We supply feeding and indexing modules to a large builder of packaging machines, which reopens our prices every year.
Each small axis now has a stepper motor and a separate driver; we want an integrated stepper motor with driver, encoder and fieldbus in one unit.

1. Volume is 10,000 a year. This is a mid-priced product: tooling may be paid for, but every piece must earn its cost at the next price round.
2. It bolts to our NEMA 17 brackets: 22 mm hole for a 2 mm pilot, four M3 screws on a 31 mm square, reaching 4 mm into the unit.
3. Our pulley needs an 8 mm shaft, 20 mm long, with a flat 0.5 mm deep and 15 mm long. The belt pulls 20 N sideways, 18 mm in front of the mounting face.
4. Holding torque 0.48 N m, full step 1.8°, speed up to 1,000 rpm from 48 V.
5. Duty: full torque for 10 s in each minute, half torque or less otherwise, in air of 40 °C on an aluminium bracket of 100 x 100 x 3 mm.
6. Units stand one above another at 48 mm pitch; only the rear and one side are open. At most 80 mm behind the mounting face, connectors included, and 0.5 kg.
7. Supply 9 to 48 V DC. It can't take back braking energy, and must not be driven above 60 V when an axis stops.
8. EtherCAT in and out, supply, two limit switches and a home switch plug in at the rear, where status lights must show. The serial setup lead (micro USB plug) goes in at the open side.
9. Our cable guide is held on that side by two M3 screws, 16 mm apart, 38 ± 0.5 mm behind the mounting face, entering 3 mm.
10. The shaft angle is resolved to 0.05° and known within the turn at power-up.
11. Dry cabinet, IP20. No holding brake; the emergency stop cuts the supply.
12. The maker builds small motors. Its moulds and dies open along one line, without slides, and final assemblers neither solder nor thread wires.

# The design

The mounting face, the shaft and the plugs are given. What I can choose lies in the 80 mm behind the bracket. Three load cases matter: 0.48 N m of holding torque sets the steel, 20 N of belt pull sets the bearings, and ten seconds of full torque a minute set the heat.

**How much steel fits in 80 mm**

The electronics go behind the motor. Above or below it, the 48 mm pitch leaves only 6 mm beside a 42 mm frame, and a box on the open side would block the cable guide.

A 1.8° step needs 50 rotor teeth (360 / 4 / 50), so this is a hybrid motor: two toothed cores of 11 mm, half a tooth pitch apart, with an axially magnetised ring of 2 mm between them. Round them stands a stator of 27 mm with eight poles. I estimate 0.46 N m at 2 A in both phases and 0.49 N m at 2.26 A, still to be tested. A 20 mm stack would give about 0.46 x 20 / 27 = 0.34 N m at 2 A. A 40 mm stack would run cooler, but its 13 mm more take the unit from 70.7 to 83.7 mm. With some 1,150 mm² of steel in the section they also add about 115 g to a unit of roughly 0.4 kg. It fails on both limits, so I keep 27 mm and accept the higher current.

Each pole carries 33 turns of 0.4 mm wire. Four coils in series make 1.36 ohm a phase, so 2.26 A costs 2 x 2.26² x 1.36 = 14 W in cold copper.

**Eight hundredths of a millimetre of air**

The rotor is 26 mm and the stator bore 26.16 mm, which leaves a gap of 0.08 mm. The tie bolts can't locate the end caps: M3 threads in 3.2 mm holes allow at least 0.1 mm of shift, and the rotor would rub. Each cap therefore has a 26.14 mm spigot in the honed bore, turned true with its 16.02 mm bearing seat. Those two fits together let the rotor move 0.02 mm off centre, and the rest of the gap is for bearing clearance and run-out.

The bearings are 688s, 8 x 16 x 5 mm. A 625 has the same outside, but its 5 mm bore would not let the 8 mm output shaft through. The bearing centres are 32 mm apart and the belt pulls 23 mm ahead of the front one, so that one carries 20 x 55 / 32 = 34 N. The shaft's weakest place there is a 7.7 mm undercut, at about 13 MPa with the full torque. The belt's moment bows the shaft between the bearings by under 0.001 mm. The front bearing is bonded in and takes thrust both ways. The rear one slides under a 20 N wave washer, with a shim picked to suit the stator's length.

The shaft is stainless 303, because ordinary steel would short the ring magnet from core to core. The ring goes in unmagnetised, so the rotor collects no chips and slides easily into its bore. The closed motor is magnetised in a coil.

**Four corners, four jobs**

The mounting screws, the motor's ties, the boards and the cover all want the corners of the 31 mm square. Plain tie screws would push the board fixings inward, onto boards of only 37 mm. I make the ties studs instead, with tapped hexagon heads 7.7 mm tall. The control board lies on these heads and is clamped by four M2.5 standoffs. The power board lies on the standoffs, with two screws in one diagonal; the cover screws use the other.

Each front cap thread is shared too. The stud stops 4.5 mm behind the mounting face, which clears the bracket's 4 mm screws and leaves the stud 3 mm of thread. At 0.5 N m it pulls about 0.5 / (0.2 x 0.003) = 830 N.

**Two boards and no loose wire**

The encoder chip must sit 1 mm from a magnet on the shaft's end, while the connectors must reach the rear. One board at the rear would need a magnet holder 9.6 mm longer, overhanging the rear bearing and running out more. With two boards, the control board carries the chip on its underside and the power board carries bridges and plugs. A 12-bit sensor resolves only 0.088°; the 14-bit one gives 360 / 16,384 = 0.022°, and its cross-magnetised magnet gives the angle within the turn.

Flying leads are ruled out by the assembly rule. The winding shop wraps the phase ends on four pins and solders a lead board over them. A four-pin header rises from it through the rear cap. Its pins stand 17.7 mm above the lead board and can lean, so the moulded board carrier has funnels that catch them up to 0.6 mm off, and a shroud that centres the power board's socket first.

The motor will be the hottest part, so the housing between it and the cover is glass-filled PBT. Its wall of about 330 mm² and 16.5 mm passes roughly 0.3 W at a difference of 50 K; an aluminium wall would bring the cover close to the motor's temperature. The two cover screws, which meet the motor through standoffs and studs, pass more, perhaps 2 W. The eight MOSFETs lose 0.15 W each at peak current and press a soft pad against the finned cover.

When a stopping axis lifts the supply past 54 V, gates short both phases through the lower MOSFETs and the winding takes the energy. That saves a brake resistor.

**Making it**

Ten thousand a year pays for dies and moulds. Caps and cover are die-cast in A380, and only the caps are turned. Stator and rotor sheets are M400-50A, clinched together in the die. The slot insulators are PA6-GF30, for a winding that nears 120 °C if 2 A is held without pause. Shaft and magnet holder are turned, and the studs are cold-headed.

To avoid slides, the cover's notch for the side port runs out to its rim, and a tongue on the housing closes it below the port. The cable guide's holes are drilled after casting, blind, into lugs that keep chips and screws off the winding.

Assembly runs along the shaft: stator and rotor onto the front cap, washer, shim, rear cap and ties, then magnetising. Magnet holder, carrier, control board, standoffs, housing, power board and cover follow from the rear. For service, the cover and power board come off with four screws while the control board stays clamped, so the encoder keeps its zero. The motor itself should stay closed, since taking the rotor out weakens its magnet.

**Against the brief**

- Volume: suits the tooling. Price: not costed, which must come before tooling.
- Bracket, pulley and belt pull: met. The pilot is 21.98 mm. The shaft's 13 MPa, even trebled by the notch, stay far below 303's fatigue strength of about 240 MPa, and the front bearing's 34 N below its rating of over 1,000 N.
- 0.48 N m: to be tested. By my estimate 2.26 A in both phases just gives it, and with sine currents that is already the drive's peak of 3.2 A, so the margin is thin; a shortfall means more sheets, and the cable guide's holes must then move forward in the rear cap by as much as the stack grows.
- 1.8° step: met. 1,000 rpm: to be tested. That is 833 Hz, and at an estimated 4 mH, 2 A needs 2π x 833 x 0.004 x 2 = 42 V, so less torque is left at speed, and less again on a low supply; the buyer must say how much he needs there.
- Duty: to be tested. The winding's average is 14 / 6 + 3.5 x 5 / 6 = 5.2 W cold, and a fifth more near 70 °C, 6.2 W; at an estimated 5 K/W this alone brings the case to about 71 °C.
- Envelope: met by the unit, 42 mm square and 70.7 mm long over the headers; that the plugs and their leads' bends fit the remaining 9.3 mm must be checked. Mass: met, about 0.4 kg from the summed pieces.
- Supply range and 60 V limit: to be tested; cut-in is at 54 V, but its circuit and the capacitors aren't in the model yet and must be sized.
- Plugs and side port: met. Lights: openings and light pipe are drawn, but the LEDs aren't and must still be placed.
- Cable guide: depth met, with 3.5 mm of thread. The holes are at 38.25 mm, and the 0.2 mm of stator scatter that the shims cover leaves only 0.05 mm for drilling, so they must move 0.25 mm forward.
- Angle: resolution met; accuracy to be tested after calibration.
- IP20 and no brake: met; the widest opening, a header's mouth, is 8.3 x 4.2 mm against 12.5 mm. Without power only detent torque holds the shaft.
- No slides, no soldering or wire threading at final assembly: met.

The weak spots stay open. Held without pause at 2 A on this bracket, the control board would sit at its 95 °C cut-in, so firmware must lower the current at light load. The bus controller may be good for only 85 °C, which its data sheet must settle; if so, a hotter-rated type is needed. A load that overhauls for long needs an outside clamp on the supply; whether any axis has such a load is still to be asked.

design.py (build123d, millimetres) builds the pieces and their assembly, and ends with product, the parts list, where each made piece names the folder of its shop programs. Its other words: bodies: what moves as one, the first standing still; joins: how the copies of a body hold; joints: a tree, each at 0 in the pose drawn; flexible: thin and springy; cables: drawn only; order: each copy with the way it comes from, and how far; show: about six seconds of the product at work; stands: false if it is held, hung or bolted down; mounted: what a wall, door or bench holds; in_place: wound, tied or threaded where it sits; yearly: how many are made in a year; spec: the ratings, loads, sizes and flows of such a product; drives: what moves each axis; tools: tool points with their payload. Part 1 of 2:

FILE: design.py
"""Integrated closed-loop stepper motor, NEMA 17, with encoder, driver and EtherCAT controller."""

import math

from build123d import *


# Pieces are drawn with z along the shaft, pointing back from the mounting face, x to the serial port's side and y up.

# ---- Frame
FRAME = 42  # NEMA 17
CORNER = 4
BOLT_SQUARE, BOLT_DEEP = 31, 4.5  # NEMA 17, four M3
PILOT_D, PILOT_H = 22, 2  # NEMA 17
PILOT_PLAY = 0.02
EDGE = 0.3  # lead-in chamfers

# ---- Stator
SHEET = 0.5
STATOR_SHEETS = 54
STATOR_CORNER, STATOR_CORNER_R = 6.6, 4
MARK_AT, MARK_W, MARK_DEEP = 3, 1, 0.8  # one notch a sheet; each sheet lies a quarter turn on
POLES, POLE_TEETH = 8, 6
POLE_W, YOKE_AT = 3.4, 18.3
SHOE_AT, SHOE_TIP_R = 14.6, 14.3  # back of the pole shoe at the pole and at its tip
SLOT_MOUTH = 1.4
TOOTH_GAP, TOOTH_DEEP = 0.95, 0.6
TIE_HOLE = 3.2
LOCK_D, LOCK_H, LOCK_TIGHT = 1.5, 0.25, 0.02  # interlocks: four half-sheared pegs on each sheet are clinched in the pits of the next
STATOR_LOCK_AT, ROTOR_LOCK_AT = (18.3, 11.3), (5, 5)

# ---- Rotor
ROTOR_D, ROTOR_TEETH, AIR_GAP = 26, 50, 0.08
ROTOR_TOOTH_DEEP = 0.8
CORE_SHEETS, CORE_BORE = 22, 9.5
KEY_W, KEY_AT, KEYWAY_AT, KEY_PLAY = 2, 4.25, 4.15, 0.02  # a tab in the cores' bore and its groove in the shaft, from the axis
MAGNET_D, MAGNET_BORE, MAGNET_T = 24, 10, 2  # the brittle ring slips over the raised crests of the knurl, which centre it
SHAFT_D, SHAFT_OUT, SHAFT_TIP = 8, 20, 0.5
SHAFT_PLAY, JOURNAL_TIGHT, SEAT_PLAY = 0.01, 0.005, 0.02  # free end g6, journals k5, bearing seats G7
KNURL_TIGHT = 0.04  # the core seat has a straight knurl and is drawn smooth
FLAT_DEEP, FLAT_L = 0.5, 15
COLLAR_D, COLLAR_L, CORE_LEAD_D = 10.5, 1.5, 9.4  # the cores stop on the collar; it and the seat's plain end are the bearings' shoulders
UNDERCUT_W, UNDERCUT_DEEP = 0.6, 0.15  # at each shoulder
BEARING_D, BEARING_W, BEARING_RING_D, BEARING_RING_BORE = 16, 5, 10.6, 11  # 688
BALL_CIRCLE, BALL_D, BALL_PLAY = 12, 2, 0.02
WAVE_OD, WAVE_ID, WAVE_T, WAVE_HIGH = 15.6, 12.8, 0.2, 0.9  # 1.88 high when free; the bonded front bearing takes the shaft's thrust both ways
SHIM_OD, SHIM_ID, SHIM_T = 15.8, 12, 0.3  # picked from 0.1 to 0.5 to suit the stator's measured length
SHAFT_TAIL, STEM_D, STEM_L, STEM_HOLE_DEEP = 1, 4, 4, 5
GLUE_PLAY, SENSE_PLAY = 0.04, 0.12
HOLDER_D, HOLDER_POCKET = 7.8, 2.2
SENSE_D, SENSE_T, SENSE_GAP = 6, 2.5, 1  # encoder magnet

# ---- Winding
PLATE_T, FLANGE_H, FLANGE_R, RIM_AT = 0.8, 3.2, 13.9, 18.5
LINER_PLAY, LINER_T, LINER_GAP, LINER_TAPER = 0.02, 0.8, 0.4, 0.13
LINER_R, CHANNEL_R = 0.4, 0.5  # inside corners of the liners and at the feet of the flanges, half their walls
MOUTH_FLARE, MOUTH_DEEP = 10, 1  # the lips of each liner fall away to both sides of the mould's parting
TERMINAL_R, TERMINAL_FILL, TERMINAL_W, TERMINAL_L, TERMINAL_HOLE = 18.7, 1.4, 0.64, 5, 1  # four pins in the rear insulator take the ends of the phases
TERMINAL_SEAT = 0.8  # only the corners of the square pin cut into this hole, 0.1 tight across them
TERMINAL_PROUD, WRAP_W, WRAP_H = 0.5, 3, 1.4  # room under the lead board for the wire's wrap and its solder
PHASE_POLES = ((2, 0, 6, 4), (3, 1, 7, 5))  # each phase is wound in one run over these poles
TERMINAL_SLOTS = ((1, 4), (2, 5))  # from the pin in the first slot to the pin in the second
CROSSOVER_AT = (15.9, 16.8)  # the wire from coil to coil lies over the front end turns
PHASE_OHMS, PHASE_AMPS = 1.36, 3.2  # four coils in series, and the peak current
COIL_BUILD, WIRE_D = 2.8, 0.4  # the turns fill two fifths of the slot and are drawn as one tight bundle
LEAD_BOARD_T, LEAD_BOARD_END = 0.8, 10  # an open ring that ends short of the side holes
PHASE_AT, PHASE_PITCH, PHASE_PIN, PHASE_HOLE = (-15.3, 6.6), 2, 0.5, 0.8
PHASE_BAR, PHASE_SOCKET_H, PHASE_IN, PHASE_SPARE, PIN_TAIL = 2, 4.3, 3, 0.7, 0.6
PIN_POINT, SOCKET_MOUTH = 0.15, 1.3  # lead-ins

# ---- End caps
CAP_L = 7.5
DRAFT_OUT, DRAFT_IN = 1.5, 3  # die castings
STOCK = 0.4  # on cast faces that are turned
FRONT_FLOOR, REAR_FLOOR, POCKET_AT, POCKET_R, ROOT_R, SMALL_ROOT_R = 2, 1.5, 19.1, 1.5, 0.8, 0.5
SPIGOT_H, SPIGOT_PLAY = 0.8, 0.02
FRONT_BORE, RELIEF_D, RELIEF_DEEP, REAR_BORE = 9, 13, 0.5, 12
TIE_D, TIE_THREAD = 3, 8
TIE_SEAT_D, TIE_SEAT_DEEP = 6, 1  # the phase header's window has the same diameter
SIDE_HOLE_D, SIDE_HOLE_APART, SIDE_HOLE_SINK = 3, 16, 3.6
SIDE_TAP_DEEP, SIDE_DRILL_DEEP, DRILL_POINT = 3.5, 4.25, 118  # blind: a screw stops on metal
LUG_R, LUG_FLOOR, LUG_PLAY = 2.2, 0.6, 0.45  # a lug inside shuts each side hole off from the winding
LOCK_SINK_D, LOCK_SINK_DEEP = 2, 0.5  # for the last stator sheet's pegs
STUD_SHANK, STUD_AF, STUD_TAP_DEEP, STUD_DRILL_DEEP = 2.68, 5, 5.2, 6

# ---- Housing and boards
HOUSING_L, HOUSING_CORNER_R, DRAFT_MOULD = 16.5, 2, 0.5
HOUSING_IN, HOUSING_IN_CORNER = 37.5, 1.9
LIP_T, LIP_L, LIP_H = 0.8, 24, 1
BOARD, BOARD_T, BOARD_CORNER, PEG_HOLE, SCREW_HOLE, NOTCH_PLAY, NOTCH_R = 37, 1.6, 2.2, 2.7, 2.9, 0.6, 1.5
BOARD_PROUD = 1.4  # the power board's top beyond the housing's rim
STANDOFF_AF, STANDOFF_STUD, STANDOFF_DEEP, STANDOFF_PITCH = 5, 6, 5, 0.45  # M2.5, as long as the stacking connector is high
BOARD_SCREW_L = 5
CARRIER_T, CARRIER_GAP, CARRIER_RELIEF, CARRIER_FOOT_D, CARRIER_FOOT_AT = 1.2, 0.6, 6.8, 3.2, 16
CARRIER_BORE, CARRIER_SPIGOT_H, CARRIER_PLAY = 9.6, 0.9, 0.15
CARRIER_R = 0.6  # inside corners, half the wall
GATE_ROOM = 0.7  # one edge of the plate is set back, so the gate's vestige clears the housing
CLOCK_HOLE, CLOCK_PLAY, CLOCK_L = 2.1, 0.1, 1.3  # a peg under one foot clocks the carrier in the rear cap
POST_AT, POST_D, POST_CORE, PEG_D, PEG_H = (9, -15.8), 4.2, 2, 2.55, 2.4
TOWER_W, TOWER_R, TOWER_IN, TOWER_GAP = 6.4, 1.2, 4.1, 0.4  # the carrier's tower round the phase pins
GUIDE_T, GUIDE_HOLE, GUIDE_MOUTH, GUIDE_LAND = 1.5, 0.7, 1.7, 0.5  # its funnels set the pins
SHROUD_PLAY, SHROUD_R, SHROUD_FLOOR_R = 0.15, 0.2, 0.15  # its top centres their socket, whose square corners allow no larger radius
STACK_AT, STACK_PINS, STACK_PITCH, STACK_L, STACK_W, STACK_H = (0, 7), 32, 0.8, 14.6, 4, 8
CHIP_L, CHIP_W, CHIP_H = 5, 4.4, 1.1  # TSSOP-14
FET, FET_H, FET_PITCH, BRIDGE_Y = 3.3, 1, (4.4, 5.8), -1
BULKS, BULK_D = [(-13.4, -2.2), (13.4, 6.6)], 8.3  # the supply capacitors hang from the power board through notches in the control board
PAD_SIZE, PAD_R, PAD_T, PAD_SQUEEZE = (18, 10), 1, 2, 0.5  # soft gap filler; it takes up the board stack's 0.3 of scatter
FILLER_AT, FILLER_SIZE = (0, 0.4), (15, 6.5)  # leads the control board's heat to the cooled middle of the power board

# ---- Connectors
USB_Y, USB_W, USB_H, USB_L, USB_WALL, USB_BEVEL, USB_BACK = -3.3, 7.5, 2.45, 5.6, 0.3, 0.9, 0.15  # micro USB
USB_LEGS_AT, USB_LEG_W, USB_LEG_HOLE = (3.55, 5), 0.7, 0.9  # four legs through the board, from the mouth
USB_NOTCH_W, USB_NOTCH_H = 8.6, 4.3
TONGUE_BACK, TONGUE_PLAY = 0.1, 0.25  # the notch is open to the rim and shut by a tongue of the housing
BUS_X, BUS_Y, BUS_W, BUS_DEEP, BUS_H, BUS_PITCH = 4.9, 16.9, 8.2, 4.2, 4.2, 1.25
BUS_PIN_Y, BUS_PIN, BUS_HOLE = 16.5, 0.25, 0.55
WHITE_TOP, WHITE_DEEP, WHITE_H, WHITE_GAP = -14.1, 5.8, 10.8, 0.3
WHITE_PITCH, WHITE_END, WHITE_WALL, WHITE_PIN, WHITE_HOLE, WHITE_PIN_Y = 2.5, 2.4, 0.8, 0.64, 1, -16.5
WHITE_STEP, WHITE_LOCK, WHITE_KEY_W, WHITE_KEY_OUT, WHITE_KEY_H = 2.2, 2.6, 3.6, 1, 3.5
BEAD_R, BEAD_AT = 0.35, 1  # friction lock inside the high wall: the plug's ramp snaps under it, and nothing of the plug passes outside

# ---- Cover
COVER_L = 6.5
COVER_WALL, COVER_FLOOR, SCREW_BLOCK_AT, SCREW_BLOCK_GAP = 1.3, 1.5, 13.3, 0.3  # the cover bears on the housing and clears the board
FIN_H, FIN_ROOT, FIN_TIP, FIN_BLEND, FIN_END_R, FIN_PITCH, FIN_ROWS = 4.4, 1.4, 1, 0.35, 2, 3.4, 8
FIN_STARTS = (16.4, 15, 14.3, 14.3)  # inner ends of the side fins, from the outermost row in
BAR_L = 10
SHORT_RIB_X, SHORT_RIB_L = 7.8, 9.6
LONG_RIB = (11.6, 18.4, 70)  # distance from the middle, length, radius of the bow
SMALL_BOW = (6.8, 18, 36)
LARGE_BOW = (10, 25, 30)
PORT_W, PORT_Y, PORT_NOTCH = 8.6, 14.6, 1
WHITE_PLAY = 0.3
LINK_AT, LINK_D = (11.4, 17.3), 2.5
PEEP_AT, PEEP_D, PEEP_RING_D, PEEP_RING_H = (4.8, 12.8), 1.2, 2.6, 0.5
PIPE_AT = (16, 16)
PIPE_D, PIPE_PROUD, PIPE_DISH_D, PIPE_DISH, PIPE_PLAY = 4.4, 0.4, 2.4, 0.5, 0.1
PRISM_L, PRISM_W, PRISM_T, PRISM_FOOT = 4.7, 2, 1.5, 0.6  # two mirror faces lead the light over the board's screw
COVER_SCREW_D, COVER_SCREW_L = 2.5, 10

# ---- Sizes that follow
HALF = FRAME / 2
BORE_D = ROTOR_D + 2 * AIR_GAP
SPIGOT_D, SEAT_D, JOURNAL_D = BORE_D - SPIGOT_PLAY, BEARING_D + SEAT_PLAY, SHAFT_D + JOURNAL_TIGHT
TOOTH_PITCH, POLE_PITCH = 360 / ROTOR_TEETH, 360 / POLES
STACK = STATOR_SHEETS * SHEET
CORE_L = CORE_SHEETS * SHEET
ROTOR_L = 2 * CORE_L + MAGNET_T
LINER = LINER_PLAY + LINER_T
STUD_Z = 2 * CAP_L + STACK - TIE_SEAT_DEEP  # levels behind the mounting face
TIE_L = STUD_Z - BOLT_DEEP
STATOR_END = CAP_L + STACK
MOTOR_END = STATOR_END + CAP_L
ROTOR_Z = CAP_L + (STACK - ROTOR_L) / 2
FRONT_BEARING_Z = ROTOR_Z - COLLAR_L - BEARING_W
REAR_BEARING_Z = ROTOR_Z + ROTOR_L + COLLAR_L
SHAFT_END = REAR_BEARING_Z + BEARING_W + SHAFT_TAIL
REAR_SHOULDER = MOTOR_END - REAR_BEARING_Z - BEARING_W - WAVE_HIGH - SHIM_T
LEAD_BOARD_Z = STATOR_END + PLATE_T + FLANGE_H
TERMINAL_Z = LEAD_BOARD_Z + LEAD_BOARD_T + TERMINAL_PROUD - TERMINAL_L
COVER_Z = MOTOR_END + HOUSING_L
POWER_TOP = COVER_Z + BOARD_PROUD
POWER_Z = POWER_TOP - BOARD_T
CONTROL_TOP = POWER_Z - STACK_H
CONTROL_Z = CONTROL_TOP - BOARD_T
SENSE_Z = CONTROL_Z - CHIP_H - SENSE_GAP - SENSE_T
HOLDER_L = SENSE_Z + HOLDER_POCKET - SHAFT_END
STUD_HEAD = CONTROL_Z - STUD_Z
BOLT = BOLT_SQUARE / 2
SCREWS = [(BOLT, -BOLT), (-BOLT, BOLT)]  # the two standoffs that take the cover screws
BOARD_SCREWS = [(BOLT, BOLT), (-BOLT, -BOLT)]  # the two that the power board is screwed to
STUDS = SCREWS + BOARD_SCREWS
POSTS = [POST_AT, (-POST_AT[0], -POST_AT[1])]
CLOCK_AT = (0, CARRIER_FOOT_AT)
STATUS_AT = (PIPE_AT[0], PIPE_AT[1] - PRISM_L)
LINKS = [(side * LINK_AT[0], LINK_AT[1]) for side in (-1, 1)]
PEEPS = [(side * PEEP_AT[0], PEEP_AT[1]) for side in (-1, 1)]
BUS_PORTS = [(side * BUS_X, BUS_Y) for side in (-1, 1)]
FETS = [((column - 1.5) * FET_PITCH[0], BRIDGE_Y + row * FET_PITCH[1] / 2) for column in range(4) for row in (1, -1)]
WHITE_SIDE_X = (2 + 3) * WHITE_PITCH / 2 + WHITE_END + WHITE_GAP
WHITES = [(-WHITE_SIDE_X, 2), (0, 3), (WHITE_SIDE_X, 2)]  # home, limits, supply: place and poles
WHITE_SPAN = 2 * WHITE_SIDE_X + 2 * WHITE_PITCH + WHITE_END
PHASE_PINS = [(PHASE_AT[0] + i * PHASE_PITCH / 2, PHASE_AT[1] + j * PHASE_PITCH / 2) for j in (1, -1) for i in (-1, 1)]
ON_BASE = (Align.CENTER, Align.CENTER, Align.MIN)
HANGING = (Align.CENTER, Align.CENTER, Align.MAX)


def slope(degrees):
    return math.tan(math.radians(degrees))


def turned(point, degrees):
    c, s = math.cos(math.radians(degrees)), math.sin(math.radians(degrees))
    return (point[0] * c - point[1] * s, point[0] * s + point[1] * c)


def row(count, pitch):
    return [(k - (count - 1) / 2) * pitch for k in range(count)]


WHITE_PINS = [(x + dx, WHITE_PIN_Y) for x, poles in WHITES for dx in row(poles, WHITE_PITCH)]
BUS_PINS = [(x + dx, BUS_PIN_Y) for x, _ in BUS_PORTS for dx in row(4, BUS_PITCH)]
USB_LEGS = [(HALF - USB_BACK - x, USB_Y + y) for x in USB_LEGS_AT for y in row(2, USB_W - USB_WALL)]
TERMINALS = [turned((TERMINAL_R, 0), POLE_PITCH * (slot + 0.5)) for slots in TERMINAL_SLOTS for slot in slots]
STATOR_LOCKS, ROTOR_LOCKS = ([turned(place, 90 * k) for k in range(4)] for place in (STATOR_LOCK_AT, ROTOR_LOCK_AT))


def square(size, corner, radius=0, z=0):
    """The frame's outline: a square with cut corners."""
    with BuildSketch(Plane.XY.offset(z)) as outline:
        Rectangle(size, size)
        chamfer(outline.vertices(), corner)
        if radius:
            fillet(outline.vertices(), radius)
    return outline.sketch


def lathed(points):
    """A body of revolution about z from (radius, z) points."""
    with BuildPart() as body:
        with BuildSketch(Plane.XZ):
            Polygon(*points, align=None)
        revolve(axis=Axis.Z)
    return body.part.solid()


# ---------------------------------------------------------------- End caps: outer face at z = 0, seat at CAP_L


SIDE_WALL = HALF - (CAP_L / 2 + STOCK) * slope(DRAFT_OUT)
LUG_TIP = SIDE_WALL - SIDE_DRILL_DEEP - (SIDE_HOLE_D - 0.5) / 2 / slope(DRILL_POINT / 2) - LUG_FLOOR


def lug_plan(play=0):
    """Half the outline of a lug about the x axis; its nose follows the drill's point."""
    r, tip = LUG_R + play, LUG_TIP - play
    return [(HALF, 0), (HALF, r), (tip + r / slope(DRILL_POINT / 2), r), (tip, 0)]


def lug_outline(play=0):
    with BuildSketch() as outline:
        Polygon(*lug_plan(play), align=None)
        mirror(about=Plane.XZ)
    return outline.sketch


def side_lug():
    """Round toward the coils, and drafted from its axis down to the cap's floor."""
    with BuildPart() as lug:
        with BuildSketch():
            Polygon(*lug_plan(), align=None)
        revolve(axis=Axis.X, revolution_arc=180)
        extrude(lug_outline(), amount=CAP_L / 2, dir=(0, 0, -1), taper=-DRAFT_OUT)
    return lug.part


def cap_pocket(floor, lugs):
    """The octagonal room for the end windings, round the bearing boss."""
    with BuildPart() as pocket:
        with BuildSketch(Plane.XY.offset(CAP_L + STOCK)) as mouth:
            RegularPolygon(POCKET_AT, POLES, major_radius=False, rotation=POLE_PITCH / 2)
            fillet(mouth.vertices(), POCKET_R)
        deep = CAP_L + STOCK - floor
        extrude(amount=-deep, taper=DRAFT_IN)
        boss = SPIGOT_D / 2 + STOCK - EDGE / 2
        with Locations((0, 0, floor)):
            Cone(boss + deep * slope(DRAFT_IN), boss, deep, align=ON_BASE, mode=Mode.SUBTRACT)
        fillet(pocket.edges().group_by(Axis.Z)[0], ROOT_R)
        if lugs:
            with Locations(*[(0, y, CAP_L / 2) for y in row(2, SIDE_HOLE_APART)]):
                add(side_lug(), mode=Mode.SUBTRACT)
    return pocket.part


def cap_core(shoulder, bore, face):
    """The cast bearing pocket and shaft hole, before they are bored."""
    top, seat, hole = CAP_L + SPIGOT_H + STOCK, BEARING_D / 2 - EDGE, bore / 2 - EDGE
    step = shoulder + STOCK
    with BuildPart() as core:
        with BuildSketch(Plane.XZ) as profile:
            Polygon((0, face - STOCK), (hole - (step - face + STOCK) * slope(DRAFT_IN), face - STOCK), (hole, step),
                    (seat - (top - step) * slope(DRAFT_IN), step), (seat, top), (0, top), align=None)
            fillet(profile.vertices().sort_by(Axis.X)[-2], ROOT_R)
        revolve(axis=Axis.Z)
    return core.part


def cap_casting(floor, shoulder, bore, pilot):
    with BuildPart() as casting:
        extrude(square(FRAME, CORNER, z=CAP_L + STOCK), amount=-(CAP_L + 2 * STOCK), taper=DRAFT_OUT)
        add(cap_pocket(floor, lugs=not pilot), mode=Mode.SUBTRACT)
        boss = SPIGOT_D / 2 + STOCK - EDGE / 2
        with Locations((0, 0, CAP_L + STOCK)):
            Cone(boss, boss - SPIGOT_H * slope(DRAFT_IN), SPIGOT_H, align=ON_BASE)
        if pilot:
            with Locations((0, 0, -STOCK)):
                Cone(PILOT_D / 2 + EDGE, PILOT_D / 2 + STOCK, pilot, align=HANGING)
            fillet(casting.edges().filter_by(GeomType.CIRCLE).filter_by_position(Axis.Z, -STOCK - EDGE, 0), SMALL_ROOT_R)
        add(cap_core(shoulder, bore, -pilot), mode=Mode.SUBTRACT)
    return casting.part


def cap_seat_cut():
    """What the lathe takes from the stator side: seat and spigot."""
    r, top = SPIGOT_D / 2, CAP_L + SPIGOT_H
    return lathed([(FRAME, CAP_L), (r, CAP_L), (r, top - EDGE), (r - EDGE, top), (0, top), (0, top + 1), (FRAME, top + 1)])


def cap_bore_cut(steps):
    """The bearing seat with its lead-in, then the given steps toward the outer face."""
    r, top = SEAT_D / 2, CAP_L + SPIGOT_H
    return lathed([(0, top), (r + EDGE, top), (r, top - EDGE), (r, steps[0][1]), *steps, (0, steps[-1][1])])


FRONT_CASTING = (FRONT_FLOOR, FRONT_BEARING_Z, FRONT_BORE, PILOT_H)
REAR_CASTING = (REAR_FLOOR, REAR_SHOULDER, REAR_BORE, 0)


def make_front_cap():
    r, relief = (PILOT_D - PILOT_PLAY) / 2, FRONT_BEARING_Z - RELIEF_DEEP
    with BuildPart() as cap:
        add(cap_casting(*FRONT_CASTING))
        add(cap_seat_cut(), mode=Mode.SUBTRACT)
        add(lathed([(FRAME, 0), (r, 0), (r, EDGE - PILOT_H), (r - EDGE, -PILOT_H), (0, -PILOT_H), (0, -PILOT_H - 1), (FRAME, -PILOT_H - 1)]), mode=Mode.SUBTRACT)
        add(cap_bore_cut([(RELIEF_D / 2, FRONT_BEARING_Z), (RELIEF_D / 2, relief), (FRONT_BORE / 2, relief), (FRONT_BORE / 2, -PILOT_H)]), mode=Mode.SUBTRACT)
        with Locations(Plane.XY.reverse()), GridLocations(BOLT_SQUARE, BOLT_SQUARE, 2, 2):
            CounterSinkHole(TIE_D / 2, TIE_D / 2 + EDGE, CAP_L, counter_sink_angle=90)  # M3: mounting screws in front, ties behind
    return cap.part


PHASE_WINDOW, CLOCK_SEAT, *LOCK_SINKS = [(x, -y) for x, y in (PHASE_AT, CLOCK_AT, *STATOR_LOCKS)]  # the rear cap is fitted turned over about x


def drilled(d, deep):
    """What a twist drill takes, down from z = 0."""
    return lathed([(0, 0), (d / 2, 0), (d / 2, -deep), (0, -deep - d / 2 / slope(DRILL_POINT / 2))])


def make_rear_cap():
    with BuildPart() as cap:
        add(cap_casting(*REAR_CASTING))
        add(cap_seat_cut(), mode=Mode.SUBTRACT)
        Cylinder(FRAME, 1, align=HANGING, mode=Mode.SUBTRACT)
        add(cap_bore_cut([(REAR_BORE / 2, REAR_SHOULDER), (REAR_BORE / 2, 0)]), mode=Mode.SUBTRACT)
        with Locations(Plane.XY.reverse()), GridLocations(BOLT_SQUARE, BOLT_SQUARE, 2, 2):
            CounterBoreHole(TIE_HOLE / 2, TIE_SEAT_D / 2, TIE_SEAT_DEEP, CAP_L)
        with Locations(PHASE_WINDOW):
            Cylinder(TIE_SEAT_D / 2, REAR_FLOOR + ROOT_R, align=ON_BASE, mode=Mode.SUBTRACT)
        with Locations(CLOCK_SEAT):
            Cylinder(CLOCK_HOLE / 2, REAR_FLOOR + ROOT_R, align=ON_BASE, mode=Mode.SUBTRACT)
        with Locations((0, 0, CAP_L)), Locations(*LOCK_SINKS):
            add(drilled(LOCK_SINK_D, LOCK_SINK_DEEP), mode=Mode.SUBTRACT)
        with Locations(Plane.YZ.offset(SIDE_WALL)), Locations(*[(y, CAP_L / 2) for y in row(2, SIDE_HOLE_APART)]):
            CounterSinkHole(SIDE_HOLE_D / 2, SIDE_HOLE_SINK / 2, SIDE_TAP_DEEP, counter_sink_angle=90)  # M3
            add(drilled(SIDE_HOLE_D - 0.5, SIDE_DRILL_DEEP), mode=Mode.SUBTRACT)
    return cap.part


# ---------------------------------------------------------------- Stator


def slot_points(inset=0, mouth=SLOT_MOUTH, fill=0):
    """The winding slot between the pole on +x and the next, with its mouth to the bore; moved in by inset, its outer corner filled by fill."""
    half, yoke = POLE_PITCH / 2, YOKE_AT - inset
    tip = Vector(*turned((SHOE_TIP_R, -SLOT_MOUTH / 2), half))
    back = (tip - Vector(SHOE_AT, POLE_W / 2)).normalized()
    start = Vector(SHOE_AT + inset * back.Y, POLE_W / 2 - inset * back.X)
    root = start + back * ((POLE_W / 2 + inset - start.Y) / back.Y)
    across = Vector(*turned((0, -1), half))
    lip = start + back * ((mouth / 2 - start.dot(across)) / back.dot(across))
    side = [turned((BORE_D / 2 - 1, -mouth / 2), half), (lip.X, lip.Y), (root.X, root.Y), (yoke, root.Y)]
    corner = [(yoke, yoke * slope(half))]
    if fill:
        side += [(yoke, yoke * slope(half) - fill)]
        corner = [turned((yoke / math.cos(math.radians(half)) - fill, 0), half)]
    return side + corner + [turned((x, -y), POLE_PITCH) for x, y in reversed(side)]


STATOR_GAPS = [POLE_PITCH * k + a for k in range(POLES) for a in row(POLE_TEETH - 1, TOOTH_PITCH)]
STATOR_GAP_R = BORE_D / 2 + TOOTH_DEEP - TOOTH_GAP / 2
ROTOR_GAP_R = ROTOR_D / 2 - ROTOR_TOOTH_DEEP + TOOTH_GAP / 2
ROTOR_GAP_TURN = TOOTH_PITCH / 4  # from the key: the front core is turned over, which sets the two cores half a pitch apart


def make_stator_lamination():
    with BuildPart() as sheet:
        with BuildSketch():
            add(square(FRAME, STATOR_CORNER, STATOR_CORNER_R))
            Circle(BORE_D / 2, mode=Mode.SUBTRACT)
            with PolarLocations(0, POLES):
                Polygon(*slot_points(), align=None, mode=Mode.SUBTRACT)
            with Locations(*[Rot(0, 0, a) * Pos(STATOR_GAP_R - TOOTH_DEEP / 2, 0) for a in STATOR_GAPS]):
                SlotCenterToCenter(TOOTH_DEEP, TOOTH_GAP, mode=Mode.SUBTRACT)
            with GridLocations(BOLT_SQUARE, BOLT_SQUARE, 2, 2):
                Circle(TIE_HOLE / 2, mode=Mode.SUBTRACT)
            with Locations((HALF, MARK_AT)):
                SlotOverall(2 * MARK_DEEP, MARK_W, mode=Mode.SUBTRACT)
        extrude(amount=SHEET)
        with Locations(*STATOR_LOCKS):
            Cylinder(LOCK_D / 2, LOCK_H, align=ON_BASE, mode=Mode.SUBTRACT)
            with Locations((0, 0, SHEET)):
                Cylinder((LOCK_D + LOCK_TIGHT) / 2, LOCK_H, align=ON_BASE)
    return sheet.part


SLOT_FILLS = [(POLE_PITCH * k, TERMINAL_FILL * (k in sum(TERMINAL_SLOTS, ()))) for k in range(POLES)]  # a filled corner carries each terminal pin
LINER_L = (STACK - LINER_GAP) / 2
CHANNEL_IN, CHANNEL_OUT = slot_points(LINER)[2][0], YOKE_AT - LINER
GATE_CORNER = POLE_PITCH * (TERMINAL_SLOTS[1][0] + 0.5)  # the thick corner under a terminal pin, opposite one that carries none


def liner_section(points, taper, fill):
    """An outline through points, round at the corners of the liner's inside."""
    with BuildSketch() as section:
        Polygon(*points, align=None)
        fillet([section.vertices().sort_by_distance(corner)[0] for corner in liner_face(LINER, taper, fill)[1:-1]], LINER_R)
    return section.sketch


def liner_loft(outline, fill):
    """A body along one slot liner, which tapers toward the middle of the stack; outline(taper) gives its section."""
    with BuildPart() as body:
        for taper, z in ((0, 0), (LINER_TAPER, -LINER_L)):
            with BuildSketch(Plane.XY.offset(z)):
                add(liner_section(outline(taper), taper, fill))
        loft(ruled=True)
    return body.part


def liner_face(inset, taper, fill=0):
    """One face of a liner, before its mouth is opened."""
    return slot_points(inset + taper, SLOT_MOUTH / 2, fill)[1:-1]


MOUTH_ROOT, MOUTH_TIP = (turned(slot_points(inset)[1], -POLE_PITCH / 2)[0] for inset in (LINER_PLAY, LINER + LINER_TAPER))


def mouth_section(sides=(-1, 1)):
    """Across a slot's mouth: narrowest on the parting, and flared toward the bore (-1) and toward the coils (1)."""
    lip = [(MOUTH_ROOT + side * MOUTH_DEEP, SLOT_MOUTH / 2 + abs(side) * MOUTH_DEEP * slope(MOUTH_FLARE)) for side in sorted({0, *sides})]
    with BuildSketch() as section:
        Polygon(*[turned(corner, POLE_PITCH / 2) for corner in [(x, -y) for x, y in lip] + lip[::-1]], align=None)
    return section.sketch


def liner_mouth(sides=(-1, 1)):
    """The parting crosses each lip from its outside at the root to its inside at the tip, so the mould shuts at over 3 degrees."""
    way = Vector(*turned((MOUTH_TIP - MOUTH_ROOT, 0), POLE_PITCH / 2), -LINER_L)
    with BuildPart() as mouth:
        extrude(mouth_section(sides), amount=way.length, dir=way)
    return mouth.part


def coil_channel():
    """The room for the end turns over the pole on +x, round at the feet of both flanges."""
    with BuildPart() as channel:
        with Locations(((CHANNEL_IN + CHANNEL_OUT) / 2, 0, PLATE_T)):
            Box(CHANNEL_OUT - CHANNEL_IN, POLE_W + 2 * (LINER + LINER_R), FLANGE_H, align=ON_BASE)
        fillet(channel.edges().filter_by(Axis.Y).group_by(Axis.Z)[0], CHANNEL_R)
    return channel.part


def make_slot_insulator():
    """Half of the bobbin: its plate lies on the stator's end at z = 0, eight liners reach into the slots, and its gated corner points to +x."""
    with BuildPart() as bobbin:
        with BuildSketch():
            RegularPolygon(RIM_AT, POLES, major_radius=False, rotation=POLE_PITCH / 2)
            Circle(FLANGE_R, mode=Mode.SUBTRACT)
            for turn, fill in SLOT_FILLS:
                with Locations(Rot(0, 0, turn)):
                    add(liner_section(slot_points(LINER, SLOT_MOUTH / 2, fill), 0, fill), mode=Mode.SUBTRACT)
                    add(mouth_section(), mode=Mode.SUBTRACT)
        extrude(amount=PLATE_T + FLANGE_H)
        with PolarLocations(0, POLES):
            add(coil_channel(), mode=Mode.SUBTRACT)
        for y in row(2, SIDE_HOLE_APART):
            extrude(lug_outline(LUG_PLAY).moved(Pos(0, y, PLATE_T)), amount=FLANGE_H, dir=(0, 0, 1), mode=Mode.SUBTRACT)
        for turn, fill in SLOT_FILLS:
            if fill:
                with Locations(Rot(0, 0, turn + POLE_PITCH / 2) * Pos(TERMINAL_R, 0, PLATE_T + FLANGE_H)):
                    Box(WRAP_W, WRAP_W, WRAP_H, align=HANGING, mode=Mode.SUBTRACT)
                    Hole(TERMINAL_SEAT / 2, LEAD_BOARD_Z - TERMINAL_Z)
            with Locations(Rot(0, 0, turn)):
                add(liner_loft(lambda taper: liner_face(LINER_PLAY, taper) + liner_face(LINER, taper, fill)[::-1], fill))
                add(liner_mouth(), mode=Mode.SUBTRACT)
    with BuildPart() as insulator:
        add(bobbin.part, rotation=(0, 0, -GATE_CORNER))
    return insulator.part


def make_coil():
    """33 turns round the pole on +x, about the middle of the stack. The coils of a phase are wound left and right in turn."""
    wide, long = POLE_W + 2 * (LINER + LINER_TAPER), STACK + 2 * PLATE_T
    with BuildPart() as coil:
        with BuildSketch(Plane.YZ.offset(CHANNEL_IN + LINER_TAPER)):
            RectangleRounded(wide + 2 * COIL_BUILD, long + 2 * COIL_BUILD, COIL_BUILD)
            Rectangle(wide, long, mode=Mode.SUBTRACT)
        extrude(amount=CHANNEL_OUT - CHANNEL_IN - 2 * LINER_TAPER)
        fillet([edge for side in coil.faces().filter_by(Plane.YZ) for edge in side.inner_wires()[0].edges()], LINER_R)
    return coil.part


# ---------------------------------------------------------------- Rotor


def make_rotor_lamination():
    with BuildPart() as sheet:
        with BuildSketch():
            Circle(ROTOR_D / 2)
            Circle(CORE_BORE / 2, mode=Mode.SUBTRACT)
            with Locations((-KEY_AT, 0)):
                Rectangle(KEY_W, KEY_W - KEY_PLAY, align=(Align.MAX, Align.CENTER))
            with PolarLocations(ROTOR_GAP_R + ROTOR_TOOTH_DEEP / 2, ROTOR_TEETH, ROTOR_GAP_TURN):
                SlotCenterToCenter(ROTOR_TOOTH_DEEP, TOOTH_GAP, mode=Mode.SUBTRACT)
        extrude(amount=SHEET)
        with Locations(*ROTOR_LOCKS):
            Cylinder(LOCK_D / 2, LOCK_H, align=ON_BASE, mode=Mode.SUBTRACT)
            with Locations((0, 0, SHEET)):
                Cylinder((LOCK_D + LOCK_TIGHT) / 2, LOCK_H, align=ON_BASE)
    return sheet.part


COLLAR_Z = ROTOR_Z - COLLAR_L
UNDERCUTS = [(SHAFT_D, COLLAR_Z - UNDERCUT_W), (CORE_BORE, ROTOR_Z), (SHAFT_D, REAR_BEARING_Z)]  # diameter, and where each begins


def make_shaft():
    """The mounting face is at z = 0."""
    r, free, seat = JOURNAL_D / 2, (SHAFT_D - SHAFT_PLAY) / 2, (CORE_BORE + KNURL_TIGHT) / 2
    collar, lead, end = COLLAR_D / 2, CORE_LEAD_D / 2, ROTOR_Z + ROTOR_L
    with BuildPart() as shaft:
        with BuildSketch(Plane.XZ):
            Polygon((0, -SHAFT_OUT), (free - SHAFT_TIP, -SHAFT_OUT), (free, SHAFT_TIP - SHAFT_OUT), (free, 0), (r, 0),
                    (r, COLLAR_Z), (collar, COLLAR_Z), (collar, ROTOR_Z), (seat, ROTOR_Z), (seat, end), (lead, end + EDGE), (lead, REAR_BEARING_Z),
                    (r, REAR_BEARING_Z), (r, SHAFT_END - EDGE), (r - EDGE, SHAFT_END), (0, SHAFT_END), align=None)
            with Locations(*[(d / 2 - UNDERCUT_DEEP, z) for d, z in UNDERCUTS]):
                Rectangle(collar, UNDERCUT_W, align=Align.MIN, mode=Mode.SUBTRACT)
        revolve(axis=Axis.Z)
        with Locations((0, 0, SHAFT_END)):
            Hole(STEM_D / 2, STEM_HOLE_DEEP)
        with Locations((FLAT_DEEP - SHAFT_D / 2, 0, -SHAFT_OUT)):
            Box(r, SHAFT_D, FLAT_L, align=(Align.MAX, Align.CENTER, Align.MIN), mode=Mode.SUBTRACT)
        with Locations((-KEYWAY_AT, 0, 0)):
            Box(r, KEY_W, SHAFT_END, align=(Align.MAX, Align.CENTER, Align.MIN), mode=Mode.SUBTRACT)
    return shaft.part


def ring(outside, bore, length, edge=0):
    with BuildPart() as body:
        Cylinder(outside / 2, length, align=ON_BASE)
        if edge:
            chamfer(body.edges().filter_by(GeomType.CIRCLE), edge)
        if bore:
            Cylinder(bore / 2, length, align=ON_BASE, mode=Mode.SUBTRACT)
    return body.part


def make_bearing_inner_ring():
    with BuildPart() as inner:
        add(ring(BEARING_RING_D, SHAFT_D, BEARING_W))
        with Locations((0, 0, BEARING_W / 2)):
            Torus(BALL_CIRCLE / 2, BALL_D / 2 + BALL_PLAY, mode=Mode.SUBTRACT)
    return inner.part


def make_bearing_outer_ring():
    with BuildPart() as outer:
        add(ring(BEARING_D, BEARING_RING_BORE, BEARING_W, EDGE))
        with Locations((0, 0, BEARING_W / 2)):
            Torus(BALL_CIRCLE / 2, BALL_D / 2)
    return outer.part


def make_magnet_holder():
    """Its shoulder lies on the shaft's end at z = 0."""
    stem, r, pocket = (STEM_D - GLUE_PLAY) / 2, HOLDER_D / 2, (SENSE_D + SENSE_PLAY) / 2
    with BuildPart() as holder:
        with BuildSketch(Plane.XZ):
            Polygon((0, -STEM_L), (stem - EDGE, -STEM_L), (stem, EDGE - STEM_L), (stem, 0), (r, 0), (r, HOLDER_L),
                    (pocket + EDGE, HOLDER_L), (pocket, HOLDER_L - EDGE), (pocket, HOLDER_L - HOLDER_POCKET), (0, HOLDER_L - HOLDER_POCKET), align=None)
        revolve(axis=Axis.Z)
    return holder.part


def make_wave_washer():
    wave = (WAVE_HIGH - WAVE_T) / 2
    rims = [Edge.make_spline([(*turned((d / 2, 0), a), wave + wave * math.cos(math.radians(3 * a))) for a in range(0, 360, 10)], periodic=True) for d in (WAVE_ID, WAVE_OD)]
    with BuildPart() as washer:
        extrude(Face.make_surface_from_curves(*rims), amount=WAVE_T, dir=(0, 0, 1))
    return washer.part


# ---------------------------------------------------------------- Ties and screws


def make_tie_stud():
    """A tie screw whose tall head carries the control board and is tapped for a standoff; it bears at z = 0."""
    with BuildPart() as stud:
        with BuildSketch():
            RegularPolygon(STUD_AF / 2, 6, major_radius=False)
        extrude(amount=STUD_HEAD)
        Cylinder(STUD_SHANK / 2, TIE_L, align=HANGING)
        with Locations((0, 0, -TIE_L)):
            Cylinder(TIE_D / 2, TIE_THREAD, align=ON_BASE)
        chamfer(stud.edges().group_by(Axis.Z)[0], EDGE)
        with Locations((0, 0, STUD_HEAD)):
            Hole(COVER_SCREW_D / 2, STUD_TAP_DEEP)
            Hole((COVER_SCREW_D - 0.45) / 2, STUD_DRILL_DEEP)
    return stud.part


def make_pan_screw(d, length, head_d, head_h):
    """ISO 7045."""
    with BuildPart() as screw:
        Cylinder(head_d / 2, head_h, align=ON_BASE)
        fillet(screw.edges().group_by(Axis.Z)[-1], 0.55 * head_h)
        Cylinder(d / 2, length, align=HANGING)
        chamfer(screw.edges().group_by(Axis.Z)[0], 0.12 * d)
        for plane in (Plane.XZ, Plane.YZ):
            with BuildSketch(plane):
                Polygon((-0.55 * d, head_h), (-0.15 * d, 0.3 * head_h), (0.15 * d, 0.3 * head_h), (0.55 * d, head_h), align=None)
            extrude(amount=0.11 * d, both=True, mode=Mode.SUBTRACT)
    return screw.part


def make_button_screw(d, length, head_d, head_h, key):
    """ISO 7380."""
    rim = 0.15 * head_h
    with BuildPart() as screw:
        with BuildSketch(Plane.XZ):
            with BuildLine():
                Polyline((0.4 * d, head_h), (0, head_h), (0, 0), (head_d / 2, 0), (head_d / 2, rim))
                RadiusArc((head_d / 2, rim), (0.4 * d, head_h), -d)
            make_face()
        revolve(axis=Axis.Z)
        Cylinder(d / 2, length, align=HANGING)
        chamfer(screw.edges().group_by(Axis.Z)[0], 0.12 * d)
        with BuildSketch(Plane.XY.offset(head_h)):
            RegularPolygon(key / 2, 6, major_radius=False)
        extrude(amount=-0.7 * head_h, mode=Mode.SUBTRACT)
    return screw.part


def make_standoff():
    """Its stud clamps the control board on a tie's head; it bears at z = 0."""
    r, neck = COVER_SCREW_D / 2, 1.5 * STANDOFF_PITCH
    with BuildPart() as standoff:
        add(ring(1.18 * STANDOFF_AF, 0, STACK_H, 0.08 * STANDOFF_AF))
        with BuildSketch():
            RegularPolygon(STANDOFF_AF / 2, 6, major_radius=False)
        extrude(amount=STACK_H, mode=Mode.INTERSECT)
        with Locations((0, 0, STACK_H)):
            Hole(r, STANDOFF_DEEP)
        Cylinder(r - 0.65 * STANDOFF_PITCH, neck, align=HANGING)
        with Locations((0, 0, -neck)):
            Cylinder(r, STANDOFF_STUD - neck, align=HANGING)
        chamfer(standoff.edges().group_by(Axis.Z)[0], 0.6 * STANDOFF_PITCH)
    return standoff.part


# ---------------------------------------------------------------- Electronics housing


POST_H = CONTROL_Z - MOTOR_END
TOWER_H = POWER_Z - TOWER_GAP - MOTOR_END
GUIDE_TOP = TOWER_H - PHASE_SOCKET_H


def funnel(small, large, deep, radius=0):
    """A square lead-in, large at z = 0 and small at z = deep; radius rounds the corners of its mouth."""
    with BuildPart() as lead:
        for size, z in ((large, 0), (small, deep)):
            with BuildSketch(Plane.XY.offset(z)):
                Rectangle(size, size)
        loft()
        if radius:
            add(drafted_post(large, deep, radius, 2 * DRAFT_MOULD), mode=Mode.INTERSECT)
    return lead.part


def drafted_post(size, high, radius, draft):
    """A square post with round corners, which narrows by draft as it rises from z = 0."""
    with BuildPart() as post:
        with BuildSketch():
            Rectangle(size, size)
        extrude(amount=high, taper=draft)
        fillet(post.edges().filter_by(Plane.XY, reverse=True), radius)
    return post.part


def tower_core():
    """The way of the four phase pins up through the carrier's tower."""
    with BuildPart() as core:
        with Locations((0, 0, CARRIER_GAP)):
            add(drafted_post(TOWER_IN, GUIDE_TOP - GUIDE_T - CARRIER_GAP, CARRIER_R, DRAFT_MOULD))
        with Locations((0, 0, GUIDE_TOP - GUIDE_T)), GridLocations(PHASE_PITCH, PHASE_PITCH, 2, 2):
            add(funnel(GUIDE_HOLE, GUIDE_MOUTH, GUIDE_T - GUIDE_LAND, CARRIER_R))
            Box(GUIDE_HOLE, GUIDE_HOLE, GUIDE_T, align=ON_BASE)
    return core.part.moved(Pos(*PHASE_AT))


def carrier_tower():
    """Its open top takes in the phase socket before the pins reach it."""
    shroud = 2 * PHASE_PITCH + SHROUD_PLAY
    with BuildPart() as tower:
        with Locations((0, 0, CARRIER_GAP + CARRIER_T)):
            add(drafted_post(TOWER_W, TOWER_H - CARRIER_GAP - CARRIER_T, TOWER_R, DRAFT_MOULD))
        with Locations((0, 0, GUIDE_TOP)):
            add(drafted_post(shroud, PHASE_SOCKET_H, SHROUD_R, -DRAFT_MOULD), mode=Mode.SUBTRACT)
        fillet(tower.faces().filter_by(Plane.XY).sort_by(Axis.Z)[1].edges(), SHROUD_FLOOR_R)
        chamfer(tower.faces().sort_by(Axis.Z)[-1].inner_wires()[0].edges(), EDGE)
    return tower.part


def carrier_post_cores():
    deep = POST_H - CARRIER_T
    with BuildPart() as cores:
        with Locations(*POSTS):
            Cone(POST_CORE / 2, POST_CORE / 2 - deep * slope(2 * DRAFT_MOULD), deep, align=ON_BASE)
    return cores.part


def make_board_carrier():
    """Heat barrier on the rear cap, which it touches at z = 0 with its feet only; its plate springs the posts against the control board."""
    draft = slope(2 * DRAFT_MOULD)
    with BuildPart() as carrier:
        with Locations((0, 0, CARRIER_GAP)):
            Box(FRAME, FRAME, CARRIER_T, align=ON_BASE)
            Cylinder((REAR_BORE - CARRIER_PLAY) / 2, CARRIER_GAP + CARRIER_SPIGOT_H, align=HANGING)
        fillet(carrier.edges().filter_by(GeomType.CIRCLE).sort_by(Axis.Z)[-1], CARRIER_R)
        chamfer(carrier.edges().group_by(Axis.Z)[0], EDGE)
        Cylinder(CARRIER_BORE / 2, 2 * POST_H, mode=Mode.SUBTRACT)
        with PolarLocations(CARRIER_FOOT_AT, 4):
            Cylinder(CARRIER_FOOT_D / 2, CARRIER_GAP, align=ON_BASE)
        with Locations(CLOCK_AT):
            Cylinder((CLOCK_HOLE - CLOCK_PLAY) / 2, CLOCK_L, align=HANGING)
        chamfer(carrier.edges().group_by(Axis.Z)[0], EDGE)
        with Locations(*POSTS):
            with Locations((0, 0, CARRIER_GAP)):
                Cone(POST_D / 2, POST_D / 2 - POST_H * draft, POST_H - CARRIER_GAP, align=ON_BASE)
            with Locations((0, 0, POST_H)):
                Cone(PEG_D / 2, PEG_D / 2 - PEG_H * draft, PEG_H, align=ON_BASE)
        chamfer(carrier.edges().group_by(Axis.Z)[-1], EDGE)
        with Locations(PHASE_AT):
            add(carrier_tower())
        plate = carrier.faces().filter_by(Plane.XY).sort_by(SortBy.AREA)[-2:].sort_by(Axis.Z)[-1]
        fillet([edge for root in plate.inner_wires().sort_by_distance((0, 0, 0))[1:] for edge in root.edges()], CARRIER_R)
        with BuildSketch():
            Rectangle(BOARD, BOARD)
            with GridLocations(BOARD, BOARD, 2, 2):
                RectangleRounded(BOARD - BOLT_SQUARE + CARRIER_RELIEF, BOARD - BOLT_SQUARE + CARRIER_RELIEF, CARRIER_RELIEF / 2, mode=Mode.SUBTRACT)
            with Locations((BOARD / 2, 0)):
                Rectangle(2 * GATE_ROOM, BOARD, mode=Mode.SUBTRACT)
        extrude(amount=TOWER_H, both=True, mode=Mode.INTERSECT)
        add([carrier_post_cores(), tower_core()], mode=Mode.SUBTRACT)
    return carrier.part


def housing_room():
    with BuildPart() as room:
        extrude(square(HOUSING_IN, HOUSING_IN_CORNER, z=HOUSING_L), amount=-HOUSING_L, taper=DRAFT_MOULD)
    return room.part


def make_housing():
    with BuildPart() as housing:
        extrude(square(FRAME, CORNER, HOUSING_CORNER_R, HOUSING_L), amount=-HOUSING_L, taper=DRAFT_MOULD)
        add(housing_room(), mode=Mode.SUBTRACT)
        with Locations((0, 0, HOUSING_L)):
            with PolarLocations((HOUSING_IN + LIP_T) / 2, 4):
                Box(LIP_T, LIP_L, LIP_H, align=ON_BASE)  # centres the cover
            chamfer(housing.edges().group_by(Axis.Z)[-1].group_by(SortBy.LENGTH)[-1].sort_by_distance((0, 0, HOUSING_L))[-4:], EDGE)
            with Locations(((HOUSING_IN + FRAME) / 4 - TONGUE_BACK / 2, USB_Y)):
                Box((FRAME - HOUSING_IN) / 2 - TONGUE_BACK, USB_NOTCH_W - 2 * TONGUE_PLAY, BOARD_PROUD - TONGUE_PLAY, align=ON_BASE)  # keys it, and shuts its notch under the port
            with Locations((0, -(HOUSING_IN + FRAME) / 4)):
                Box(WHITE_SPAN, (FRAME - HOUSING_IN) / 2, BOARD_PROUD - TONGUE_PLAY, align=ON_BASE)  # backs the white headers when a plug is pushed in
    return housing.part


# ---------------------------------------------------------------- Cover: rim at z = 0


def fin_section():
    """A fin across: blended roots, drafted flanks and a round crest."""
    neck, foot = (FIN_TIP / 2, FIN_H - FIN_TIP / 2), FIN_ROOT / 2 + FIN_BLEND
    with BuildSketch(Plane.YZ) as section:
        with BuildLine():
            Line((0, 0), (foot, 0))
            blend = RadiusArc((foot, 0), (FIN_ROOT / 2, FIN_BLEND), 1.4 * FIN_BLEND)
            Line(blend @ 1, neck)
            mirror(about=Plane.YZ)
            ThreePointArc(neck, (0, FIN_H), (-neck[0], neck[1]))
        make_face()
    return section.sketch


def fin(length, bow=0):
    """A fin along x with rounded ends; with a radius of bow, its ends curve toward +y."""
    lean, top = FIN_H * slope(DRAFT_IN), FIN_H + 0.1
    with BuildPart() as rib:
        if bow:
            sweep_angle = 2 * math.degrees(math.asin(length / 2 / bow)) + 10
            centre = Axis((0, bow, 0), (0, 0, 1))
            revolve(fin_section().rotate(centre, -sweep_angle / 2), centre, sweep_angle)
        else:
            extrude(fin_section(), amount=length, both=True)
        with BuildSketch(Plane.XZ) as side:
            Polygon((-length / 2, 0), (length / 2, 0), (length / 2 - lean, top), (lean - length / 2, top), align=None)
            fillet(side.vertices().group_by(Axis.Y)[-1], FIN_END_R)
        extrude(amount=length, both=True, mode=Mode.INTERSECT)
    return rib.part


COVER_IN = COVER_L - COVER_FLOOR

COVER_TOP_HALF = HALF - COVER_L * slope(DRAFT_OUT)
PEDESTAL_Z = BOARD_PROUD + FET_H + PAD_T - PAD_SQUEEZE


def serial_notch():
    with BuildPart() as notch:
        with BuildSketch(Plane.YZ.offset(HALF - 2 * COVER_WALL)):
            with Locations((USB_Y, 0)):
                Trapezoid(USB_NOTCH_W, USB_NOTCH_H, 90 - DRAFT_IN, align=(Align.CENTER, Align.MIN))
        extrude(amount=3 * COVER_WALL)
    return notch.part


def cover_room():
    """The inside of the cover, with the notch for the serial port."""
    with BuildPart() as room:
        extrude(square(FRAME - 2 * COVER_WALL, CORNER - COVER_WALL / 2, ROOT_R * 2), amount=COVER_IN, taper=DRAFT_IN)
        with BuildSketch(Plane.XY.offset(BOARD_PROUD + SCREW_BLOCK_GAP)):
            with Locations(*[(math.copysign(HALF, x), math.copysign(HALF, y)) for x, y in SCREWS]):
                RectangleRounded(2 * (HALF - SCREW_BLOCK_AT), 2 * (HALF - SCREW_BLOCK_AT), 2)  # screw blocks
        extrude(amount=COVER_IN - BOARD_PROUD - SCREW_BLOCK_GAP, taper=-DRAFT_IN, mode=Mode.SUBTRACT)
        with BuildSketch(Plane.XY.offset(PEDESTAL_Z)):
            with Locations((0, BRIDGE_Y)):
                RectangleRounded(PAD_SIZE[0] + 0.6, PAD_SIZE[1] + 0.6, 1.5)
        extrude(amount=COVER_IN - PEDESTAL_Z, taper=-2 * DRAFT_IN, mode=Mode.SUBTRACT)
        fillet(room.edges().group_by(Axis.Z)[-1], SMALL_ROOT_R)
        add(serial_notch())
    return room.part & cover_block()


def cover_block():
    with BuildPart() as block:
        extrude(square(FRAME, CORNER), amount=COVER_L, taper=DRAFT_OUT)
    return block.part


def port_windows():
    """The bus sockets' windows, which run out over the upper wall."""
    with BuildPart() as windows:
        with BuildSketch(Plane.XY.offset(COVER_IN - ROOT_R)):
            with Locations(*[(x, HALF) for x, _ in BUS_PORTS]):
                Rectangle(PORT_W, 2 * (HALF - PORT_Y))
        extrude(amount=COVER_FLOOR + ROOT_R, taper=-DRAFT_OUT)
        with BuildSketch(Plane.XY.offset(COVER_L - PORT_NOTCH)):
            with Locations((0, HALF - COVER_WALL - EDGE / 2)):
                Rectangle(FRAME, FRAME, align=(Align.CENTER, Align.MIN))
        extrude(amount=-COVER_FLOOR, taper=-DRAFT_IN, mode=Mode.SUBTRACT)
    return windows.part


def cover_casting():
    with BuildPart() as cover:
        add(cover_block())
        add(cover_room(), mode=Mode.SUBTRACT)
        with Locations((0, 0, COVER_L)):
            with Locations(*PEEPS):
                Cone(PEEP_RING_D / 2, PEEP_RING_D / 2 - PEEP_RING_H / 2, PEEP_RING_H, align=ON_BASE)
            for y, start in zip(row(FIN_ROWS, FIN_PITCH), FIN_STARTS):
                with GridLocations(start + COVER_TOP_HALF, -2 * y, 2, 2):
                    add(fin(COVER_TOP_HALF - start))
            with GridLocations(0, FIN_PITCH, 1, 3):
                add(fin(BAR_L))
            for at, length, bow, turn in ((SHORT_RIB_X, SHORT_RIB_L, 0, 90), (*LONG_RIB, 90), (*SMALL_BOW, 0), (*LARGE_BOW, 0)):
                with Locations(*[Rot(0, 0, turn + side) * Pos(0, at) for side in (0, 180)]):
                    add(fin(length, bow))
        add(port_windows(), mode=Mode.SUBTRACT)
        with BuildSketch():
            with Locations((0, -HALF)):
                Rectangle(WHITE_SPAN + 2 * WHITE_PLAY, 2 * (HALF + WHITE_TOP + WHITE_PLAY))
        extrude(amount=COVER_L + FIN_H, taper=-DRAFT_OUT, mode=Mode.SUBTRACT)
    return cover.part


def make_cover():
    with BuildPart() as cover:
        add(cover_casting())
        with Locations((0, 0, COVER_L)):
            with Locations(*SCREWS):
                Hole(SCREW_HOLE / 2, COVER_L - BOARD_PROUD)
            with Locations(*LINKS):
                Hole(LINK_D / 2, COVER_FLOOR + ROOT_R)
            with Locations(*PEEPS):
                Hole(PEEP_D / 2, COVER_FLOOR)
            with Locations(PIPE_AT):
                Hole(PIPE_D / 2, COVER_FLOOR + ROOT_R)
    return cover.part


def pipe_dish():
    return lathed([(0, PIPE_PROUD), (PIPE_DISH_D / 2, PIPE_PROUD), (PIPE_DISH_D / 2 - PIPE_DISH, PIPE_PROUD - PIPE_DISH), (0, PIPE_PROUD - PIPE_DISH)])


def prism_mirror():
    """The mirror face over the status LED, as (y, z) from its top to its foot."""
    return [(PRISM_T / 2 - PRISM_L, -COVER_FLOOR), (-PRISM_T / 2 - PRISM_L, -COVER_FLOOR - PRISM_T)]


def make_light_pipe():
    """Status light, with the cover's face at z = 0; it goes in from inside."""
    r, half, under = (PIPE_D - PIPE_PLAY) / 2, PRISM_T / 2, -COVER_FLOOR - PRISM_T
    with BuildPart() as pipe:
        with Locations((0, 0, -COVER_FLOOR)):
            Cone(r, r - (COVER_FLOOR + PIPE_PROUD) * slope(2 * DRAFT_MOULD), COVER_FLOOR + PIPE_PROUD, align=ON_BASE)
        fillet(pipe.edges().group_by(Axis.Z)[-1], EDGE)
        with BuildSketch(Plane.YZ):
            Polygon(*prism_mirror(), (-half - PRISM_L, under - PRISM_FOOT), (half - PRISM_L, under - PRISM_FOOT), (half - PRISM_L, under),
                    (-half, under), (half, -COVER_FLOOR), align=None)
        extrude(amount=PRISM_W / 2, both=True)
        add(pipe_dish(), mode=Mode.SUBTRACT)
    return pipe.part


def make_gap_filler():
    with BuildPart() as filler:
        Box(*FILLER_SIZE, STACK_H, align=ON_BASE)
    return filler.part


def make_thermal_pad():
    with BuildPart() as pad:
        with BuildSketch():
            RectangleRounded(*PAD_SIZE, PAD_R)
        extrude(amount=PAD_T)
    return pad.part


# ---------------------------------------------------------------- Boards


def make_lead_board():
    with BuildPart() as board:
        with BuildSketch() as outline:
            RegularPolygon(RIM_AT, POLES, major_radius=False, rotation=POLE_PITCH / 2)
            Circle(FLANGE_R, mode=Mode.SUBTRACT)
            with Locations((LEAD_BOARD_END, 0)):
                Rectangle(FRAME, FRAME, align=(Align.MIN, Align.CENTER), mode=Mode.SUBTRACT)
            chamfer(outline.vertices().group_by(Axis.X)[-1], 1)
            for places, d in ((TERMINALS, TERMINAL_HOLE), (PHASE_PINS, PHASE_HOLE)):
                with Locations(*places):
                    Circle(d / 2, mode=Mode.SUBTRACT)
        extrude(amount=LEAD_BOARD_T)
    return board.part


def make_control_board():
    can, tower = BULK_D + 2 * NOTCH_PLAY, TOWER_W + 2 * NOTCH_PLAY
    with BuildPart() as board:
        with BuildSketch():
            add(square(BOARD, BOARD_CORNER))
            with Locations(*[(x + math.copysign(can / 2, x), y) for x, y in BULKS]):
                RectangleRounded(2 * can, can, NOTCH_R, mode=Mode.SUBTRACT)
            with Locations((PHASE_AT[0] - tower / 2, PHASE_AT[1] - tower / 2)):
                RectangleRounded(2 * tower, 2 * tower, NOTCH_R, mode=Mode.SUBTRACT)  # runs into the notch beside it
            for places, d in ((STUDS, SCREW_HOLE), (POSTS, PEG_HOLE)):
                with Locations(*places):
                    Circle(d / 2, mode=Mode.SUBTRACT)
        extrude(amount=BOARD_T)
    return board.part


def make_power_board():
    with BuildPart() as board:
        with BuildSketch():
            add(square(BOARD, BOARD_CORNER))
            for places, d in ((STUDS, SCREW_HOLE), (PHASE_PINS, PHASE_HOLE), (WHITE_PINS, WHITE_HOLE), (BUS_PINS, BUS_HOLE), (USB_LEGS, USB_LEG_HOLE)):
                with Locations(*places):
                    Circle(d / 2, mode=Mode.SUBTRACT)
        extrude(amount=BOARD_T)
    return board.part


# ---------------------------------------------------------------- Bought parts on the boards: each stands on z = 0

PHASE_REACH = POWER_Z - PHASE_SOCKET_H - LEAD_BOARD_Z - LEAD_BOARD_T


def make_terminal_pin():
    with BuildPart() as pin:
        Box(TERMINAL_W, TERMINAL_W, TERMINAL_L, align=ON_BASE)
        chamfer(pin.edges().filter_by(Plane.XY), PIN_POINT)
    return pin.part


def make_phase_pin():
    with BuildPart() as pin:
        with Locations((0, 0, -LEAD_BOARD_T - PIN_TAIL)):
            Box(PHASE_PIN, PHASE_PIN, LEAD_BOARD_T + PIN_TAIL + PHASE_REACH + PHASE_IN, align=ON_BASE)
        chamfer(pin.edges().group_by(Axis.Z)[-1], PIN_POINT)
    return pin.part


def make_phase_header_bar():
    with BuildPart() as bar:
        with BuildSketch():
            add(square(2 * PHASE_PITCH, 0.5))
            with GridLocations(PHASE_PITCH, PHASE_PITCH, 2, 2):
                Rectangle(PHASE_PIN, PHASE_PIN, mode=Mode.SUBTRACT)
        extrude(amount=PHASE_BAR)
    return bar.part


def make_phase_socket():
    with BuildPart() as socket:
        Box(2 * PHASE_PITCH, 2 * PHASE_PITCH, PHASE_SOCKET_H, align=ON_BASE)
        chamfer(socket.edges().group_by(Axis.Z)[-1], PIN_POINT)
        with GridLocations(PHASE_PITCH, PHASE_PITCH, 2, 2):
            Box(PHASE_PIN, PHASE_PIN, BOARD_T + PIN_TAIL, align=HANGING)
            with Locations((0, 0, PHASE_SOCKET_H)):
                Box(PHASE_PIN + 0.1, PHASE_PIN + 0.1, PHASE_IN + PHASE_SPARE, align=HANGING, mode=Mode.SUBTRACT)
                add(funnel(PHASE_PIN, SOCKET_MOUTH, -PHASE_PIN), mode=Mode.SUBTRACT)
    return socket.part
